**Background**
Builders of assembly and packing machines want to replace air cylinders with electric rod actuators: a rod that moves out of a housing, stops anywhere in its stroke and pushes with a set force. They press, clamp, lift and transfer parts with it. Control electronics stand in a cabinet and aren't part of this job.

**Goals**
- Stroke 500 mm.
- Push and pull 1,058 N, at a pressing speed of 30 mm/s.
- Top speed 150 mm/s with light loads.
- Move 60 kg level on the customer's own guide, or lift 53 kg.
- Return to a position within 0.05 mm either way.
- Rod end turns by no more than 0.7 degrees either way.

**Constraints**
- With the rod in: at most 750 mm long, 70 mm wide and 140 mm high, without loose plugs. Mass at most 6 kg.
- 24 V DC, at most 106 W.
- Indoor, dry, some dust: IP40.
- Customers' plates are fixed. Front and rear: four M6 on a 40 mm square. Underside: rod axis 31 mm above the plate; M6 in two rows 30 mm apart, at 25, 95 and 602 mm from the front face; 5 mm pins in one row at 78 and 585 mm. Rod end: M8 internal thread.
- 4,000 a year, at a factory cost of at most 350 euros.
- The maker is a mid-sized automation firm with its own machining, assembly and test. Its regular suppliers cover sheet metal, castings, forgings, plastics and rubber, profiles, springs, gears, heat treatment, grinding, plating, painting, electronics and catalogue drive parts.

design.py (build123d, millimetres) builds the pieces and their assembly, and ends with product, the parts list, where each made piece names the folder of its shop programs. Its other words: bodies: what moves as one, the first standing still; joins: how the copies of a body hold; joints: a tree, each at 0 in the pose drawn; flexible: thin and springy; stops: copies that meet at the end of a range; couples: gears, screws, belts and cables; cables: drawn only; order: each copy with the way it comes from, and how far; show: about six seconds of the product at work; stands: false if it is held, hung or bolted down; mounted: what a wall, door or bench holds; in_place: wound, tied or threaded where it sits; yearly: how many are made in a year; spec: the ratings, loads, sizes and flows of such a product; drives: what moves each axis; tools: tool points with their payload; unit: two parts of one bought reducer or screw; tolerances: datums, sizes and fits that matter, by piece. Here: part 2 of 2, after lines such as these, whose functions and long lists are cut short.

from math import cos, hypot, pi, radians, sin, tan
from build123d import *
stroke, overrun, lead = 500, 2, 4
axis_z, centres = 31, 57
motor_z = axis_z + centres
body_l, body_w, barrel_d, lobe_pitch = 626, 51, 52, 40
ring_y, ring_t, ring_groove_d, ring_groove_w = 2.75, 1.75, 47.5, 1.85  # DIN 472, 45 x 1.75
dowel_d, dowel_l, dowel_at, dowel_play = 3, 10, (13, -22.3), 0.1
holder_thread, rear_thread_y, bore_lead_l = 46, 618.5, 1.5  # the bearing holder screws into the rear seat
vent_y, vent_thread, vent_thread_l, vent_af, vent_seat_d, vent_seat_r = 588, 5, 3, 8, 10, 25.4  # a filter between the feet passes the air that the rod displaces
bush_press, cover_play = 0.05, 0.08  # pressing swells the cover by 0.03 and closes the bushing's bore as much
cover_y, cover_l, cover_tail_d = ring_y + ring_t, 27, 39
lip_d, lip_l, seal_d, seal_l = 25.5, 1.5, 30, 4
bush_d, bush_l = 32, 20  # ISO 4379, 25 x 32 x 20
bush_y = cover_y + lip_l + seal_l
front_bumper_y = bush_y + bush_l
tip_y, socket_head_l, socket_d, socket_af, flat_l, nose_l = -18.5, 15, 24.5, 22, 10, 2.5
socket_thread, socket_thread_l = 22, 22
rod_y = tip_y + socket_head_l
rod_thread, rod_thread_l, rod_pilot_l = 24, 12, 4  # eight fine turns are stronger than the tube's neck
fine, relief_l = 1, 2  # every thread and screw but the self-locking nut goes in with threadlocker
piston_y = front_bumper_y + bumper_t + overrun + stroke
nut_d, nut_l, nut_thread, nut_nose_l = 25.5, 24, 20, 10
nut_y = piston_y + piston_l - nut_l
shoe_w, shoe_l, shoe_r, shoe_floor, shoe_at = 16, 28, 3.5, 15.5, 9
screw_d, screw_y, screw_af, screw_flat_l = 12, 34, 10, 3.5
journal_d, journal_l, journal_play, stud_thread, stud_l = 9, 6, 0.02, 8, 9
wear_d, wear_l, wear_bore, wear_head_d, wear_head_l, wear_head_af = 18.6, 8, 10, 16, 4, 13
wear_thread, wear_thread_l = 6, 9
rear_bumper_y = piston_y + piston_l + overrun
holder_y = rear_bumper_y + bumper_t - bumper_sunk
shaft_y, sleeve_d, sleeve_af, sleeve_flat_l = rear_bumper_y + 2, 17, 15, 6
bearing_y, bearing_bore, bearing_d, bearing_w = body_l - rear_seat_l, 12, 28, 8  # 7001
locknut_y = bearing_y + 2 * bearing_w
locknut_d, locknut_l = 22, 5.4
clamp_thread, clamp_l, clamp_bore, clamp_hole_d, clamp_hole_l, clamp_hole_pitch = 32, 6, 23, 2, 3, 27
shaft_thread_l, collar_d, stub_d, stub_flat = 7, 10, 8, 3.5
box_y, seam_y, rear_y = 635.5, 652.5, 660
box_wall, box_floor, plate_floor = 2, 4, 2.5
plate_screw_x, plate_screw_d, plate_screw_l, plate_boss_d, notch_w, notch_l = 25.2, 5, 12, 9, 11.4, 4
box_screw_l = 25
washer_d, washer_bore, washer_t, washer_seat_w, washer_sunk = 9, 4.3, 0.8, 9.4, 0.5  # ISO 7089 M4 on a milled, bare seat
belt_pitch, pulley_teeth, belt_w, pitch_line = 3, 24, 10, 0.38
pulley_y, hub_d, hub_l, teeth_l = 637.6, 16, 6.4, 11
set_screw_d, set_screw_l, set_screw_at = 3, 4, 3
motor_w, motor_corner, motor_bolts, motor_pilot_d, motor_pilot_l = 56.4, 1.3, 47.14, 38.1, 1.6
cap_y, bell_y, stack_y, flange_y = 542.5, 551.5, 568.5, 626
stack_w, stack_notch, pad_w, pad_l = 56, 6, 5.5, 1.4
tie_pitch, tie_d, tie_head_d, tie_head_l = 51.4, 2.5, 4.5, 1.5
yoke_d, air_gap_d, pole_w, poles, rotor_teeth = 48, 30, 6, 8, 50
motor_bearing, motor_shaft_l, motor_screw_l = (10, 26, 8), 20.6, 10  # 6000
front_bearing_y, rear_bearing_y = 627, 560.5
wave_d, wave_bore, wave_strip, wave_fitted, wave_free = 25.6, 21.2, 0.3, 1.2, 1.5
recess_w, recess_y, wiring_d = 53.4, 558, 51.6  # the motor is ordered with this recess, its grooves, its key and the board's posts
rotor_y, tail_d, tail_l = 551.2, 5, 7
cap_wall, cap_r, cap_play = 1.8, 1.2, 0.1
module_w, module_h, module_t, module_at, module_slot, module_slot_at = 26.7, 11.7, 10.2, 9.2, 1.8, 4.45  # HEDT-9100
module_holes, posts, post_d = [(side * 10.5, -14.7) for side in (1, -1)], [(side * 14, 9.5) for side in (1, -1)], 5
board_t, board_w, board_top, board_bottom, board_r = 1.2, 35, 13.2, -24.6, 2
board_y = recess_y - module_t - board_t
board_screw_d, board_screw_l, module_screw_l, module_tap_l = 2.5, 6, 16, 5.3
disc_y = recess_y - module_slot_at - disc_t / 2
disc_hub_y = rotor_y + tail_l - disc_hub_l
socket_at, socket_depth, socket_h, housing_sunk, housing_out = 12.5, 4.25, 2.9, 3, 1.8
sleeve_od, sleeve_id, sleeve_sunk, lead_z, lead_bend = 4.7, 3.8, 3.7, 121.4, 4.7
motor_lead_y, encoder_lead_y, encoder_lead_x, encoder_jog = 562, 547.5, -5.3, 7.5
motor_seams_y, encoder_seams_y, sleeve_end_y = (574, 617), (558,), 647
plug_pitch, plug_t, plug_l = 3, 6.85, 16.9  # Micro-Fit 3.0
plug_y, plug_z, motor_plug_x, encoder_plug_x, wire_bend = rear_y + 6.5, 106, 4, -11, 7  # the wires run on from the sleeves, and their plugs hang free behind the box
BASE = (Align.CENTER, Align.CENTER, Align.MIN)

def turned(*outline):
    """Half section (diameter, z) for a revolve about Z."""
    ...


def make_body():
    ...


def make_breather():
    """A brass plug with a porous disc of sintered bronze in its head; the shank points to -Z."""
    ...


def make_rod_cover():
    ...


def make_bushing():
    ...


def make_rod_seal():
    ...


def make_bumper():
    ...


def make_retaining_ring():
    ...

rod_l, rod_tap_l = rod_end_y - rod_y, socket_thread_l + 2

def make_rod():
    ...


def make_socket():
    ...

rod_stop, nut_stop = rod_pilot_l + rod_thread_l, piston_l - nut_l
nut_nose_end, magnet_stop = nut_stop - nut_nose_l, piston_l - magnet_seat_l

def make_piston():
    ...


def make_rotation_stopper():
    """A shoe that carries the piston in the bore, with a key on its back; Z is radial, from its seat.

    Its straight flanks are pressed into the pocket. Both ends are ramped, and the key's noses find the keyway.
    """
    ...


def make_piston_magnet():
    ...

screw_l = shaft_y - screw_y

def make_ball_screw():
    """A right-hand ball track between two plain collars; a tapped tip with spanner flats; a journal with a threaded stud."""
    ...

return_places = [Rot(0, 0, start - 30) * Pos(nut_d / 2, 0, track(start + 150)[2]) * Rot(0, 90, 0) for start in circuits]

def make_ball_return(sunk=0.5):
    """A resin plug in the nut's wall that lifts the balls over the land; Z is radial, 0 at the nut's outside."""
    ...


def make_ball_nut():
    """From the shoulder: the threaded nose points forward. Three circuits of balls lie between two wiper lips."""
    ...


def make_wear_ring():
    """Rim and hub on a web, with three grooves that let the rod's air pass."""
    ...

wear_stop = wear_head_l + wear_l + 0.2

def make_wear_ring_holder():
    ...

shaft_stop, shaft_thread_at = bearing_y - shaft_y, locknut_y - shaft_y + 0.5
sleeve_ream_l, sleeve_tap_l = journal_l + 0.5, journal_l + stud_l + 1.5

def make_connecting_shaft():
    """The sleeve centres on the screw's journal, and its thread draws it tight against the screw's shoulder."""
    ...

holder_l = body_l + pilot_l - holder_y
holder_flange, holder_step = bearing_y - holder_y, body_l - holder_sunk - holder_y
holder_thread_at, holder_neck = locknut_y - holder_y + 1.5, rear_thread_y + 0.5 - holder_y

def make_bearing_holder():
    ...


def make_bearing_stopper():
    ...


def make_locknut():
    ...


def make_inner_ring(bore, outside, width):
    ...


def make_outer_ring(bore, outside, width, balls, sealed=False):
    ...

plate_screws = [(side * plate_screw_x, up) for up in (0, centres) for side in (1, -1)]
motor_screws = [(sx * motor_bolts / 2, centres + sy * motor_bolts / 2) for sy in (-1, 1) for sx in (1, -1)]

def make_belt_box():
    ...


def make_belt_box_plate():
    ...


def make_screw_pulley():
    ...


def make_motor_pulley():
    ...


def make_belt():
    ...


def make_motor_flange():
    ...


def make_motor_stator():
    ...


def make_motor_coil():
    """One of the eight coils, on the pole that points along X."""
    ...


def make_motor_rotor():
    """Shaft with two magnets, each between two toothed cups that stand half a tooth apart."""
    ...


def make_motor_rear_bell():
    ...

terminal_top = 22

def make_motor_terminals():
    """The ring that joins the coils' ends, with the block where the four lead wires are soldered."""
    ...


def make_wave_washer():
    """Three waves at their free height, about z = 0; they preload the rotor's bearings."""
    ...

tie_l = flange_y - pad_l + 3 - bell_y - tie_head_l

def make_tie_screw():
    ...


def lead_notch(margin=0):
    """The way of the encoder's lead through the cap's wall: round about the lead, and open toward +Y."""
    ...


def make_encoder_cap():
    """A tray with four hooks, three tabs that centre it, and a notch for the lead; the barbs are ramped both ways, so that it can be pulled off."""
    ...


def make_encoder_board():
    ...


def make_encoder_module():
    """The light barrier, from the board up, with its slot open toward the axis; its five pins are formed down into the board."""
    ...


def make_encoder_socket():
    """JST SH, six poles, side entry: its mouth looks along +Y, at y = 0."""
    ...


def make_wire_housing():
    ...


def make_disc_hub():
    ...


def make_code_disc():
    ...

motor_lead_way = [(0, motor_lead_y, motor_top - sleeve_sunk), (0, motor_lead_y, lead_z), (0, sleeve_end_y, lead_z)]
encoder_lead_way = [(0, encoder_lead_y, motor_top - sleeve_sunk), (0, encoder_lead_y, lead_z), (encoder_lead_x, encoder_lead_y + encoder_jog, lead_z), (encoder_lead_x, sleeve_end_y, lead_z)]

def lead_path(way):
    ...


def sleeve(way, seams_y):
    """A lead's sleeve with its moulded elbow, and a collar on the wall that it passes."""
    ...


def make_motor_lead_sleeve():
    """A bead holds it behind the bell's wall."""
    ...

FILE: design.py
def make_encoder_lead_sleeve():
    """Its grommet fills the cap's notch up to the bell, and has a flange behind the wall."""
    inside = sleeve_sunk - cap_wall - 0.15
    with BuildPart() as lead_sleeve:
        add(sleeve(encoder_lead_way, encoder_seams_y))
        for margin, z0, z1 in ((0, inside, sleeve_sunk), (0.8, inside - 1, inside)):
            with BuildSketch(Plane.XY.offset(z0)):
                add(lead_notch(margin))
                Circle(sleeve_id / 2 + 0.1, mode=Mode.SUBTRACT)
            extrude(amount=z1 - z0)
    return lead_sleeve.part


def contacts(count, spread):
    return [(spread * cos(2 * pi * (k + 0.5) / count), spread * sin(2 * pi * (k + 0.5) / count)) for k in range(count)]


motor_wires, encoder_wires = contacts(4, 0.9), contacts(6, 1)


def cavities(count):
    """The poles of a plug, row by row."""
    return [((k - (count / 2 - 1) / 2) * plug_pitch, row * plug_pitch / 2) for row in (-1, 1) for k in range(count // 2)]


def make_plug(count):
    """A Micro-Fit plug, hanging from its wires at z = 0: a pin in each cavity, two cavities keyed, and a catch for the mate's latch."""
    cell, mouth, catch_at = 2.65, 7, 2.5 - plug_l
    with BuildPart() as plug:
        Box(plug_t + (count // 2 - 2) * plug_pitch, plug_t, plug_l, align=(Align.CENTER, Align.CENTER, Align.MAX))
        for k, at in enumerate(cavities(count)):
            with BuildSketch(Plane.XY.offset(-plug_l)) as cavity:
                with Locations(at):
                    Rectangle(cell, cell)
                if k in (0, count - 1):
                    chamfer(cavity.vertices().group_by(Axis.Y)[0], 0.7)
            extrude(amount=mouth, mode=Mode.SUBTRACT)
        with Locations(*[(x, y, 1.5 - plug_l) for x, y in cavities(count)]):
            Box(0.64, 0.64, mouth, align=BASE)
        with Locations(*cavities(count)):
            Hole(1, 3)
        with BuildSketch(Plane.YZ):
            Polygon((plug_t / 2, catch_at), (plug_t / 2 + 1.4, catch_at + 2.4), (plug_t / 2 + 1.4, catch_at + 3.4), (plug_t / 2, catch_at + 3.4), align=None)
        extrude(amount=0.7, both=True)
    return plug.part


def make_washer():
    with BuildPart() as washer:
        Cylinder(washer_d / 2, washer_t, align=BASE)
        Hole(washer_bore / 2)
    return washer.part


def make_cap_screw(d, length, head_d, key):
    with BuildPart() as screw:
        revolve(turned((0, -length), (0.8 * d, -length), (d, 0.1 * d - length), (d, 0), (head_d, 0), (head_d, 0.9 * d), (head_d - 0.2 * d, d), (0, d)), Axis.Z)
        with BuildSketch(Plane.XY.offset(d)):
            RegularPolygon(key / 2, 6, major_radius=False)
        extrude(amount=-0.55 * d, mode=Mode.SUBTRACT)
    return screw.part


def make_pan_screw(d, length, head_d, head_h):
    r = head_d / 2
    with BuildPart() as screw:
        with BuildSketch(Plane.XZ):
            with BuildLine():
                Polyline((0, head_h), (0, -length), (0.39 * d, -length), (d / 2, 0.12 * d - length), (d / 2, 0), (r, 0), (r, 0.5 * head_h))
                ThreePointArc((r, 0.5 * head_h), (0.88 * r, 0.8 * head_h), (0.6 * r, head_h))
                Line((0.6 * r, head_h), (0, head_h))
            make_face()
        revolve(axis=Axis.Z)
        with BuildSketch(Plane.XY.offset(head_h)):
            Rectangle(d, d / 4)
            Rectangle(d / 4, d)
        extrude(amount=-0.6 * head_h, mode=Mode.SUBTRACT)
    return screw.part


def make_set_screw():
    with BuildPart() as screw:
        revolve(turned((0, 0), (set_screw_d, 0), (set_screw_d, 0.36 - set_screw_l), (2.3, -set_screw_l), (0, -set_screw_l)), Axis.Z)
        with BuildSketch():
            RegularPolygon(0.75, 6, major_radius=False)
        extrude(amount=-1.5, mode=Mode.SUBTRACT)
    return screw.part


def make_pin(d, length):
    with BuildPart() as pin:
        Cylinder(d / 2, length, align=BASE)
        chamfer(pin.edges().filter_by(GeomType.CIRCLE), 0.3)
    return pin.part


def station(y, z=axis_z):
    """The place of a piece at station y, on the rod's or the motor's axis."""
    return Location(Plane((0, y, z), (-1, 0, 0), (0, 1, 0)))


def wire_run(way, offset):
    """Points and directions of one wire in a sleeve, offset from its centre line without twist."""
    side, heading, points = Vector(*offset, 0), Vector(0, 0, 1), []
    path, along = lead_path(way), 0
    for edge in path.order_edges():
        parts = 2 if edge.geom_type == GeomType.CIRCLE else 1
        for k in range(0 if not points else 1, parts + 1):
            share = min((along + edge.length * k / parts) / path.length, 1)
            tangent = path.tangent_at(share)
            if heading.cross(tangent).length > 1e-6:
                side = side.rotate(Axis((0, 0, 0), heading.cross(tangent)), heading.get_angle(tangent))
            heading = tangent
            points.append(["frame", [round(v, 2) for v in path.position_at(share) + side], [round(v, 3) for v in tangent]])
        along += edge.length
    return points


def lead_wires(way, offsets, starts, plug_x):
    """The wires of one lead: from their starts through the sleeve, over the box's rear edge and down into the plug."""
    runs = sorted(([["frame", start, UP], *wire_run(way, at)] for start, at in zip(starts, offsets)), key=lambda run: run[-1][1][2])
    half = len(runs) // 2
    runs = [run for row in (runs[:half], runs[half:]) for run in sorted(row, key=lambda run: run[-1][1][0])]
    for run, (dx, dy) in zip(runs, cavities(len(runs))):
        x, _, z = run[-1][1]
        run += [["frame", [x, plug_y - wire_bend, z], REAR], ["frame", [round((x + plug_x + dx) / 2, 2), plug_y + dy, lead_z - wire_bend], DOWN],
                ["frame", [plug_x + dx, plug_y + dy, plug_z - 3], DOWN]]
    return runs


if __name__ == "__main__":
    bumper, shoe, washer, coil, tie_screw = make_bumper(), make_rotation_stopper(), make_washer(), make_motor_coil(), make_tie_screw()
    ball_return = make_ball_return()
    thrust_inner, thrust_outer = make_inner_ring(bearing_bore, bearing_d, bearing_w), make_outer_ring(bearing_bore, bearing_d, bearing_w, 12, sealed=True)
    motor_inner, motor_outer = make_inner_ring(*motor_bearing), make_outer_ring(*motor_bearing, 8)
    box_screw, motor_screw = make_cap_screw(6, box_screw_l, 10, 5), make_cap_screw(4, motor_screw_l, 7, 3)
    plate_screw, set_screw = make_pan_screw(plate_screw_d, plate_screw_l, 9.5, 3.7), make_set_screw()
    board_screw, module_screw = make_pan_screw(board_screw_d, board_screw_l, 5, 2.1), make_pan_screw(board_screw_d, module_screw_l, 5, 2.1)
    hub_screws = [Pos(0, stub_flat + set_screw_l, set_screw_at) * Rot(-90, 0, 0), Pos(stub_d / 2 - 0.01 + set_screw_l, 0, set_screw_at) * Rot(0, 90, 0)]
    set_screw_places = [*[station(pulley_y, z) * at for z in (axis_z, motor_z) for at in hub_screws],
                        station(shaft_y) * Pos(0, (journal_d - journal_play) / 2 + set_screw_l, set_screw_at) * Rot(-90, 0, 0)]
    washer_y = box_y + box_floor - washer_sunk
    assembly = Compound(children=[
        station(0) * make_body(),  # Body-1
        Location((0, vent_y, axis_z - vent_seat_r), (180, 0, 0)) * make_breather(),  # Breather-1
        station(cover_y) * make_rod_cover(),  # Rod cover-1
        station(ring_y) * make_retaining_ring(),  # Retaining ring-1
        station(cover_y + lip_l) * make_rod_seal(),  # Rod seal-1
        station(bush_y) * make_bushing(),  # Bushing-1
        *[station(y) * bumper for y in (front_bumper_y, rear_bumper_y)],  # Bumper
        station(rod_y) * make_rod(),  # Rod-1
        station(tip_y) * make_socket(),  # Socket-1
        station(piston_y) * make_piston(),  # Piston-1
        *[station(piston_y + shoe_at + shoe_l / 2) * Rot(0, 0, turn) * Pos(Y=shoe_floor) * Rot(-90, 0, 0) * shoe for turn in (0, 180)],  # Rotation stopper
        station(piston_y + magnet_stop) * make_piston_magnet(),  # Piston magnet-1
        station(nut_y) * make_ball_nut(),  # Ball nut-1
        *[station(nut_y) * at * ball_return for at in return_places],  # Ball return
        station(screw_y) * make_ball_screw(),  # Ball screw-1
        station(screw_y - wear_stop) * make_wear_ring_holder(),  # Wear ring holder-1
        station(screw_y - wear_l - 0.1) * make_wear_ring(),  # Wear ring-1
        station(shaft_y) * make_connecting_shaft(),  # Connecting shaft-1
        station(holder_y) * make_bearing_holder(),  # Bearing holder-1
        *[station(bearing_y + k * bearing_w) * thrust_inner for k in range(2)],  # Thrust bearing inner ring
        *[station(bearing_y + k * bearing_w) * thrust_outer for k in range(2)],  # Thrust bearing outer ring
        station(locknut_y) * make_locknut(),  # Locknut-1
        station(locknut_y) * make_bearing_stopper(),  # Bearing stopper-1
        station(body_l) * Pos(*dowel_at, -dowel_l / 2) * make_pin(dowel_d, dowel_l),  # Dowel-1
        station(body_l) * make_belt_box(),  # Belt box-1
        *[station(box_y + box_floor) * at * box_screw for at in GridLocations(lobe_pitch, lobe_pitch, 2, 2)],  # Box screw
        station(pulley_y) * make_screw_pulley(),  # Screw pulley-1
        station(pulley_y, motor_z) * make_motor_pulley(),  # Motor pulley-1
        *[at * set_screw for at in set_screw_places],  # Set screw
        station(pulley_y + hub_l + (teeth_l - belt_w) / 2) * make_belt(),  # Belt-1
        station(seam_y) * make_belt_box_plate(),  # Belt box plate-1
        *[station(rear_y - notch_l) * Pos(x, y) * plate_screw for x, y in plate_screws],  # Plate screw
        *[station(washer_y) * Pos(x, y) * washer for x, y in motor_screws],  # Motor washer
        *[station(washer_y + washer_t) * Pos(x, y) * motor_screw for x, y in motor_screws],  # Motor screw
        station(flange_y, motor_z) * make_motor_flange(),  # Motor flange-1
        station(stack_y, motor_z) * make_motor_stator(),  # Motor stator-1
        *[station(stack_y, motor_z) * at * coil for at in PolarLocations(0, poles)],  # Motor coil
        station(motor_lead_y - 2, motor_z) * make_motor_terminals(),  # Motor terminal ring-1
        station(rotor_y, motor_z) * make_motor_rotor(),  # Motor rotor-1
        *[station(y, motor_z) * motor_inner for y in (front_bearing_y, rear_bearing_y)],  # Motor bearing inner ring
        *[station(y, motor_z) * motor_outer for y in (front_bearing_y, rear_bearing_y)],  # Motor bearing outer ring
        station(rear_bearing_y - wave_fitted / 2, motor_z) * make_wave_washer(),  # Motor wave washer-1
        station(bell_y, motor_z) * make_motor_rear_bell(),  # Motor rear bell-1
        *[station(bell_y + tie_head_l, motor_z) * at * tie_screw for at in GridLocations(tie_pitch, tie_pitch, 2, 2)],  # Motor tie screw
        station(disc_hub_y, motor_z) * make_disc_hub(),  # Disc hub-1
        station(disc_y, motor_z) * make_code_disc(),  # Code disc-1
        station(board_y, motor_z) * make_encoder_board(),  # Encoder board-1
        station(board_y + board_t, motor_z) * make_encoder_module(),  # Encoder module-1
        *[station(board_y, motor_z) * Pos(x, y) * Rot(180, 0, 0) * board_screw for x, y in posts],  # Board screw
        *[station(board_y, motor_z) * Pos(x, y) * Rot(180, 0, 0) * module_screw for x, y in module_holes],  # Module screw
        station(board_y + board_t, motor_z + socket_at) * make_encoder_socket(),  # Encoder socket-1
        station(board_y + board_t, motor_z + socket_at) * make_wire_housing(),  # Wire housing-1
        station(cap_y, motor_z) * make_encoder_cap(),  # Encoder cap-1
        Location(motor_lead_way[0]) * make_motor_lead_sleeve(),  # Motor lead sleeve-1
        Location(encoder_lead_way[0]) * make_encoder_lead_sleeve(),  # Encoder lead sleeve-1
        Location((motor_plug_x, plug_y, plug_z)) * make_plug(len(motor_wires)),  # Motor plug-1
        Location((encoder_plug_x, plug_y, plug_z)) * make_plug(len(encoder_wires)),  # Encoder plug-1
    ])

motor = "NEMA 23 hybrid stepper motor 84 long, 24 V 4 A 2 N m, 0.5 ohm 1.8 mH, double shaft, with lead"
ball_screw = "rolled ball screw 12 x 4 with nut M20x1, ends machined"
thrust_bearing = "sealed angular contact ball bearing 7001-2RS, 12 x 28 x 8, greased for life, matched back to back with light preload"
black = "#1e1e1e paint"


def thread(male, d, pitch, start, end):
    return {"male": male, "d": d, "pitch": pitch, "from": list(start), "to": list(end)}


def axial(male, d, z0, z1, pitch=fine, at=(0, 0)):
    return thread(male, d, pitch, (*at, z0), (*at, z1))


def square(w, h):
    return [(sx * w / 2, sy * h / 2) for sx in (1, -1) for sy in (1, -1)]


def hub_threads():
    return [thread(False, set_screw_d, 0.5, (x * hub_d / 2, y * hub_d / 2, set_screw_at), (x * stub_d / 2, y * stub_d / 2, set_screw_at)) for x, y in ((0, 1), (1, 0))]


def copies(name, count):
    return [f"{name}-{k + 1}" for k in range(count)]


def put(names, way, travel):
    return {"put": [names] if isinstance(names, str) else names, "from": way, "travel": travel}


FRONT, REAR, UP, DOWN, LEFT = [0, -1, 0], [0, 1, 0], [0, 0, 1], [0, 0, -1], [-1, 0, 0]
motor_parts = ["Motor flange-1", "Motor stator-1", *copies("Motor coil", poles), "Motor terminal ring-1", "Motor rotor-1", *copies("Motor bearing inner ring", 2),
               *copies("Motor bearing outer ring", 2), "Motor wave washer-1", "Motor rear bell-1", *copies("Motor tie screw", 4), "Motor lead sleeve-1"]

product = {
    "name": "Electric rod actuator, size 40, 500 mm stroke",
    "yearly": 4000,
    "pieces": {
        "Body": {"folder": "body", "material": "aluminium 6063-T6", "finish": "aluminium", "threads": [axial(False, holder_thread, rear_thread_y, body_l)]},
        "Rod cover": {"folder": "rod_cover", "material": "aluminium 6061-T6", "finish": "aluminium"},
        "Bushing": {"folder": "bushing", "material": "phosphor bronze", "finish": "bronze"},
        "Bumper": {"folder": "bumper", "material": "TPU", "finish": "#d8c88a plastic"},
        "Rod": {"folder": "rod", "material": "stainless steel 304", "finish": "chrome",
                "threads": [axial(False, socket_thread, 0, rod_tap_l), axial(True, rod_thread, rod_l - rod_thread_l + relief_l, rod_l)]},
        "Socket": {"folder": "socket", "material": "free-cutting steel 11SMnPb30", "finish": "nickel",
                   "threads": [axial(True, socket_thread, socket_head_l + relief_l, socket_head_l + socket_thread_l)]},
        "Piston": {"folder": "piston", "material": "aluminium 6061-T6", "finish": "aluminium",
                   "threads": [axial(False, rod_thread, rod_pilot_l + 1, rod_stop - relief_l)]},
        "Rotation stopper": {"folder": "rotation_stopper", "material": "acetal (POM)", "finish": "white plastic"},
        "Wear ring": {"folder": "wear_ring", "material": "acetal (POM)", "finish": "white plastic"},
        "Wear ring holder": {"folder": "wear_ring_holder", "material": "stainless steel 303", "finish": "stainless steel",
                             "threads": [axial(True, wear_thread, wear_stop + relief_l, wear_stop + wear_thread_l)]},
        "Connecting shaft": {"folder": "connecting_shaft", "material": "free-cutting steel 11SMnPb30", "finish": "nickel",
                             "threads": [axial(True, bearing_bore, shaft_thread_at, shaft_thread_at + shaft_thread_l), axial(False, stud_thread, sleeve_ream_l + 1, sleeve_tap_l)]},
        "Bearing holder": {"folder": "bearing_holder", "material": "aluminium 6061-T6", "finish": "aluminium",
                           "threads": [axial(False, clamp_thread, holder_thread_at, holder_l), axial(True, holder_thread, holder_neck, holder_step)]},
        "Bearing stopper": {"folder": "bearing_stopper", "material": "aluminium 6061-T6", "finish": "aluminium", "threads": [axial(True, clamp_thread, 1, clamp_l)]},
        "Belt box": {"folder": "belt_box", "material": "aluminium A380", "finish": black},
        "Belt box plate": {"folder": "belt_box_plate", "material": "aluminium A380", "finish": black},
        "Encoder cap": {"folder": "encoder_cap", "material": "PC-ABS", "finish": "#b6b9c0 plastic"},
        "Encoder board": {"folder": "encoder_board", "material": "FR4", "finish": "green plastic"},
        "Disc hub": {"folder": "disc_hub", "material": "brass C360", "finish": "brass"},
        "Ball screw": {"bought": ball_screw, "material": "steel", "finish": "steel", "grams": 450,
                       "threads": [axial(False, wear_thread, 0, wear_thread_l + 2), axial(True, stud_thread, screw_l + journal_l + 1.5, screw_l + journal_l + stud_l)]},
        "Ball nut": {"bought": ball_screw, "material": "steel", "finish": "steel", "grams": 85, "threads": [axial(True, nut_thread, -relief_l, -nut_nose_l)]},
        "Ball return": {"bought": ball_screw, "material": "acetal (POM)", "finish": "#e0703a plastic", "grams": 0.3},
        "Thrust bearing inner ring": {"bought": thrust_bearing, "material": "steel", "finish": "steel", "grams": 7},
        "Thrust bearing outer ring": {"bought": thrust_bearing, "material": "steel", "finish": "steel", "grams": 15},  # with the balls and both seals
        "Locknut": {"bought": "self-locking bearing nut M12x1", "material": "steel", "finish": "blackened steel", "grams": 9, "threads": [axial(False, bearing_bore, 0, locknut_l)]},
        "Retaining ring": {"bought": "internal circlip DIN 472 45 x 1.75", "material": "spring steel", "finish": "steel", "grams": 6, "flexible": True},
        "Rod seal": {"bought": "rod scraper seal 25 x 30 x 4, NBR", "material": "rubber NBR", "finish": "black rubber", "grams": 1},
        "Piston magnet": {"bought": "bonded ferrite ring magnet 38.5 x 32 x 4", "material": "ferrite", "finish": "dark grey plastic", "grams": 5},
        "Breather": {"bought": "breather plug M5 with sintered bronze filter", "material": "brass", "finish": "brass", "grams": 1.5,
                     "threads": [axial(True, vent_thread, 0, -vent_thread_l, 0.8)]},
        "Screw pulley": {"bought": "timing pulley S3M, 24 teeth, for a 10 mm belt, bore 8 H7, no flanges", "material": "aluminium", "finish": "aluminium", "grams": 12, "threads": hub_threads()},
        "Motor pulley": {"bought": "timing pulley S3M, 24 teeth, for a 10 mm belt, bore 8 H7, two flanges", "material": "aluminium", "finish": "aluminium", "grams": 14, "threads": hub_threads()},
        "Belt": {"bought": "toothed belt S3M 186, 10 wide, glass cord", "material": "rubber CR", "finish": "black rubber", "grams": 4},
        "Motor flange": {"bought": motor, "material": "aluminium", "finish": "aluminium", "grams": 60,
                         "threads": [*[axial(False, 4, box_y - flange_y, box_y - flange_y - 6.6, 0.7, at) for at in square(motor_bolts, motor_bolts)],
                                     *[axial(False, tie_d, -pad_l, 3.6 - pad_l, 0.45, at) for at in square(tie_pitch, tie_pitch)]]},
        "Motor stator": {"bought": motor, "material": "electrical steel", "finish": black, "grams": 640},
        "Motor coil": {"bought": motor, "material": "copper", "finish": "copper", "grams": 13},
        "Motor terminal ring": {"bought": motor, "material": "PA6", "finish": "#e0d6b0 plastic", "grams": 2},
        "Motor rotor": {"bought": motor, "material": "steel", "finish": "steel", "grams": 290},
        "Motor bearing inner ring": {"bought": motor, "material": "steel", "finish": "steel", "grams": 6},
        "Motor bearing outer ring": {"bought": motor, "material": "steel", "finish": "steel", "grams": 13},
        "Motor wave washer": {"bought": motor, "material": "spring steel", "finish": "blackened steel", "grams": 0.4, "flexible": True},
        "Motor rear bell": {"bought": motor, "material": "aluminium", "finish": "aluminium", "grams": 65,
                            "threads": [*[axial(False, board_screw_d, recess_y - bell_y - module_t, recess_y - bell_y - module_t + board_screw_l, 0.45, at) for at in posts],
                                        *[axial(False, board_screw_d, recess_y - bell_y, recess_y - bell_y + module_tap_l, 0.45, at) for at in module_holes]]},
        "Motor tie screw": {"bought": motor, "material": "steel", "finish": "zinc steel", "grams": 3, "threads": [axial(True, tie_d, tie_l - 6, tie_l, 0.45)]},
        "Motor lead sleeve": {"bought": motor, "material": "PVC", "finish": "#dcdcdc plastic", "grams": 3},
        "Motor plug": {"bought": "Molex Micro-Fit 3.0 latching plug 43020-0401 with crimp pins, 4 poles, 5 A", "material": "PA6", "finish": "black plastic", "grams": 1},
        "Encoder lead sleeve": {"bought": "six-core encoder lead with moulded elbow and grommet", "material": "PVC", "finish": "#dcdcdc plastic", "grams": 3},
        "Encoder plug": {"bought": "Molex Micro-Fit 3.0 latching plug 43020-0601 with crimp pins, 6 poles", "material": "PA6", "finish": "black plastic", "grams": 1.5},
        "Encoder module": {"bought": "optical encoder module HEDT-9100-E00, two channels, 200 lines, 5 V, -40 to 125 C", "material": "PBT-GF30", "finish": "black plastic", "grams": 3},
        "Code disc": {"bought": "etched code disc, 200 lines at 11 mm optical radius, bore 8", "material": "stainless steel", "finish": "stainless steel", "grams": 0.6},
        "Encoder socket": {"bought": "JST SH socket SM06B-SRSS-TB, 6 poles, 1 A", "material": "PA6", "finish": "#eee8d5 plastic", "grams": 0.2},
        "Wire housing": {"bought": "JST SH plug housing SHR-06V-S with crimp contacts, 1 A", "material": "PA6", "finish": "white plastic", "grams": 0.1},
        "Dowel": {"bought": f"ISO2338 {dowel_d}x{dowel_l}"},
        "Box screw": {"bought": f"ISO4762 M6x{box_screw_l}"},
        "Motor screw": {"bought": f"ISO4762 M4x{motor_screw_l}"},
        "Motor washer": {"bought": "ISO7089 M4"},  # captive on its screw
        "Plate screw": {"bought": f"ISO7045 M{plate_screw_d}x{plate_screw_l}"},
        "Board screw": {"bought": f"ISO7045 M{board_screw_d}x{board_screw_l}"},
        "Module screw": {"bought": f"ISO7045 M{board_screw_d}x{module_screw_l}"},
        "Set screw": {"bought": f"ISO4026 M{set_screw_d}x{set_screw_l}"},
    },
    # Only the press fit holds the bushing against the retracting rod.
    "tolerances": {"Rod cover": {"features": [{"at": [bush_d / 2, 0, lip_l + seal_l + bush_l / 2], "size": "H7"}]},
                   "Bushing": {"features": [{"at": [(bush_d + bush_press) / 2, 0, bush_l / 2], "size": "js7"}]}},
    "bodies": {
        "frame": ["Body-1"],
        "rod": ["Rod-1", "Socket-1", "Piston-1", *copies("Rotation stopper", 2), "Piston magnet-1", "Ball nut-1", *copies("Ball return", 3)],
        "screw": ["Ball screw-1", "Wear ring holder-1", "Wear ring-1", "Connecting shaft-1", "Set screw-5", *copies("Thrust bearing inner ring", 2), "Locknut-1",
                  "Screw pulley-1", "Set screw-1", "Set screw-2"],
        "rotor": ["Motor rotor-1", *copies("Motor bearing inner ring", 2), "Motor pulley-1", "Set screw-3", "Set screw-4", "Disc hub-1", "Code disc-1"],
    },
    "joins": [
        ["Bushing-1", "Rod cover-1", "press"], ["Retaining ring-1", "Body-1", "snap"], ["Bumper-1", "Bushing-1", "glue"], ["Bumper-2", "Bearing holder-1", "glue"],
        ["Piston magnet-1", "Piston-1", "glue"], *[[shoe, "Piston-1", "press"] for shoe in copies("Rotation stopper", 2)],
        ["Dowel-1", "Body-1", "press"], *[[ring, "Connecting shaft-1", "press"] for ring in copies("Thrust bearing inner ring", 2)],
        ["Code disc-1", "Disc hub-1", "glue"], ["Disc hub-1", "Motor rotor-1", "glue"],
        ["Encoder cap-1", "Motor rear bell-1", "snap"],
        ["Encoder socket-1", "Encoder board-1", "solder"], ["Encoder module-1", "Encoder board-1", "solder"],
        ["Wire housing-1", "Encoder socket-1", "press"],  # held by its friction lock and contacts, and pulled by hand
    ],
    "joints": [
        {"name": "rod", "type": "slide", "on": "frame", "moves": "rod", "at": [0, bush_y, axis_z], "axis": FRONT, "range": [-overrun, stroke + overrun]},
        {"name": "screw", "type": "hinge", "on": "frame", "moves": "screw", "at": [0, bearing_y + bearing_w, axis_z], "axis": REAR},
        {"name": "rotor", "type": "hinge", "on": "frame", "moves": "rotor", "at": [0, front_bearing_y, motor_z], "axis": REAR},
    ],
    "stops": [{"joint": "rod", "at": -overrun, "between": ["Piston-1", "Bumper-2"]}, {"joint": "rod", "at": stroke + overrun, "between": ["Piston-1", "Bumper-1"]}],
    # The motor drives the belt, the belt the screw and the screw the rod; the chain is listed from the rod back
    "couples": [
        {"follows": "screw", "drive": "rod", "ratio": 360 / lead, "between": ["Ball screw-1", "Ball nut-1"], "unit": True},
        {"follows": "rotor", "drive": "screw", "between": ["Motor pulley-1", "Screw pulley-1"], "belt": "Belt-1"},
    ],
    # 1,058 N asks 0.87 N m: 0.79 through a lead of 4 mm at 90 % and the belt at 95 %, and 0.08 for seals, shoes and bearings.
    # On 24 V the motor gives over 1.2 N m at the pushing speed of 30 mm/s; the driver limits it to 1 N m, or 1,200 N.
    # Its torque falls with speed: 53 kg is lifted at up to 70 mm/s, and 150 mm/s leaves about 170 N, for level loads.
    "drives": [{"joint": "rod", "by": ["Motor stator-1", "Motor rotor-1"], "rated": 1058, "peak": 1200, "speed": 150, "brake": False}],
    "tools": [{"on": "Socket-1", "at": [0, tip_y, axis_z], "payload_kg": 60}],  # moved level on an outside guide, or 53 kg lifted; the rod doesn't carry it sideways
    # Supply: the driver stands in the cabinet and takes 24 V DC, 3 A, limited to 4.4 A in peaks with the brake's current included; its stop input and an outside relay cut the motor.
    # Motor: phases A+, A-, B+, B-, chopped to the load, 4 A at most, from the driver through the motor plug and four wires of 0.5 mm2 to the terminal ring.
    # Encoder: 5 V, 0.15 A from the driver; 5 V, 0 V, B, /B, /A, A through the encoder plug and six wires of 0.08 mm2 to the board's socket.
    # No brake, fan or limit switch is fitted: an upright load runs down without power, so a brake must be added before release. No cable moves.
    "cables": [
        *[{"d": 1.2, "finish": "black plastic", "through": run}
          for run in lead_wires(motor_lead_way, motor_wires, [[x, motor_lead_y + y, motor_z + terminal_top] for x, y in motor_wires], motor_plug_x)],
        *[{"d": 0.8, "finish": "black plastic", "through": run}
          for run in lead_wires(encoder_lead_way, sorted(encoder_wires),
                                [[k - 2.5, board_y + board_t + socket_h / 2, motor_z + socket_at + housing_out] for k in range(len(encoder_wires))], encoder_plug_x)],
    ],
    "order": [
        {"group": "drive train", "steps": [
            {"put": ["Ball screw-1", "Ball nut-1", *copies("Ball return", 3)]},
            {"group": "piston", "steps": [{"put": ["Piston-1"]}, put("Piston magnet-1", REAR, 15)]}, put("@piston", FRONT, 580),
            put("Connecting shaft-1", REAR, 20), put("Set screw-5", UP, 10),  # tightened to 8 N m between its flats and the screw's, then locked
            {"group": "wear ring", "steps": [{"put": ["Wear ring holder-1"]}, put("Wear ring-1", REAR, 25)]}, put("@wear ring", FRONT, 15),
            # The socket goes in first: its flats tighten the rod too, with the piston held by its pockets and no torque on the stoppers.
            {"group": "rod", "steps": [{"put": ["Rod-1"]}, put("Socket-1", FRONT, 30)]}, put("@rod", FRONT, 550),
            {"group": "holder", "steps": [{"put": ["Bearing holder-1"]}, put("Bumper-2", FRONT, 10)]}, put("@holder", REAR, 70),
            put(["Thrust bearing inner ring-1", "Thrust bearing outer ring-1"], REAR, 50), put(["Thrust bearing inner ring-2", "Thrust bearing outer ring-2"], REAR, 50),
            put("Locknut-1", REAR, 35), put("Bearing stopper-1", REAR, 35),
            put("Screw pulley-1", REAR, 25), put("Set screw-1", UP, 10), put("Set screw-2", LEFT, 10),
            put("Rotation stopper-1", UP, 10), put("Rotation stopper-2", DOWN, 10)]},
        {"put": ["Body-1"]}, put("Breather-1", DOWN, 10),
        put("@drive train", REAR, 640),  # the piston is held until its keys are in; the holder is then screwed against the seat's shoulder with 30 N m
        {"group": "rod cover", "steps": [{"put": ["Rod cover-1"]}, put("Rod seal-1", REAR, 30), put("Bushing-1", REAR, 30), put("Bumper-1", REAR, 10)]},
        put("@rod cover", FRONT, 60), put("Retaining ring-1", FRONT, 30),
        put("Dowel-1", REAR, 10), put("Belt box-1", REAR, 35), put(copies("Box screw", 4), REAR, 30),
        {"group": "code disc", "steps": [{"put": ["Disc hub-1"]}, put("Code disc-1", FRONT, 8)]},
        {"group": "encoder", "steps": [{"put": ["Encoder board-1"]}, put("Encoder socket-1", REAR, 5), put("Encoder module-1", REAR, 5)]},
        {"group": "motor", "steps": [
            {"put": motor_parts}, put("@code disc", FRONT, 15),
            {"put": ["@encoder"], "path": [[0, 0, -4], [0, -15, 0]]},  # into the recess beside the disc, then up until the disc runs in the slot
            put(copies("Board screw", 2), FRONT, 10), put(copies("Module screw", 2), FRONT, 20),
            # The finished lead is plugged in with the cap off; the cap's notch then slides over its grommet.
            put("Wire housing-1", UP, 6), put("Encoder lead sleeve-1", UP, 10), put("Encoder cap-1", FRONT, 20),
            put("Motor pulley-1", REAR, 25), put("Set screw-3", UP, 10), put("Set screw-4", LEFT, 10)]},
        put("@motor", FRONT, 35), put(copies("Motor washer", 4), REAR, 20), put(copies("Motor screw", 4), REAR, 25),
        # The belt goes on with the screws loose and the motor low in its slots. A force gauge on a strap round the motor's flange pulls it up
        # with 90 N over its weight, 45 N a span, and the screws get 1.5 N m: the slack span stays taut up to the driver's 1 N m.
        {"put": ["Belt-1"], "in_place": "threaded"},
        put("Belt box plate-1", REAR, 15), put(copies("Plate screw", 4), REAR, 15),
        put(["Motor plug-1", "Encoder plug-1"], REAR, 15),  # they come on their leads, and are laid over the closed box
    ],
    "show": [{"move": {"rod": stroke}, "seconds": 3.4, "steady": True}, {"move": {"rod": 0}, "seconds": 3.4, "steady": True}],
    "stands": False,
    "mounted": ["Body-1"],
    "spec": {"size": [60, 678.5, 123.8], "grams": 5550, "volts": 24, "watts": 106, "ip": 40,  # the length is without the hanging plugs
             "work": [{"drive": "rotor", "by": "motor", "out": "rod", "travel": stroke, "newtons": 1058, "rated": 1000}],
             "loads": [{"on": "Socket-1", "newtons": 1058, "way": REAR, "at": [0, tip_y, axis_z]}, {"on": "Socket-1", "newtons": 1058, "way": FRONT, "at": [0, tip_y, axis_z]}],
             "mates": [["Socket-1", "M8"], ["Body-1", "holes 40"], ["Belt box plate-1", "holes 40"], ["Motor flange-1", "NEMA 23"]]},
}
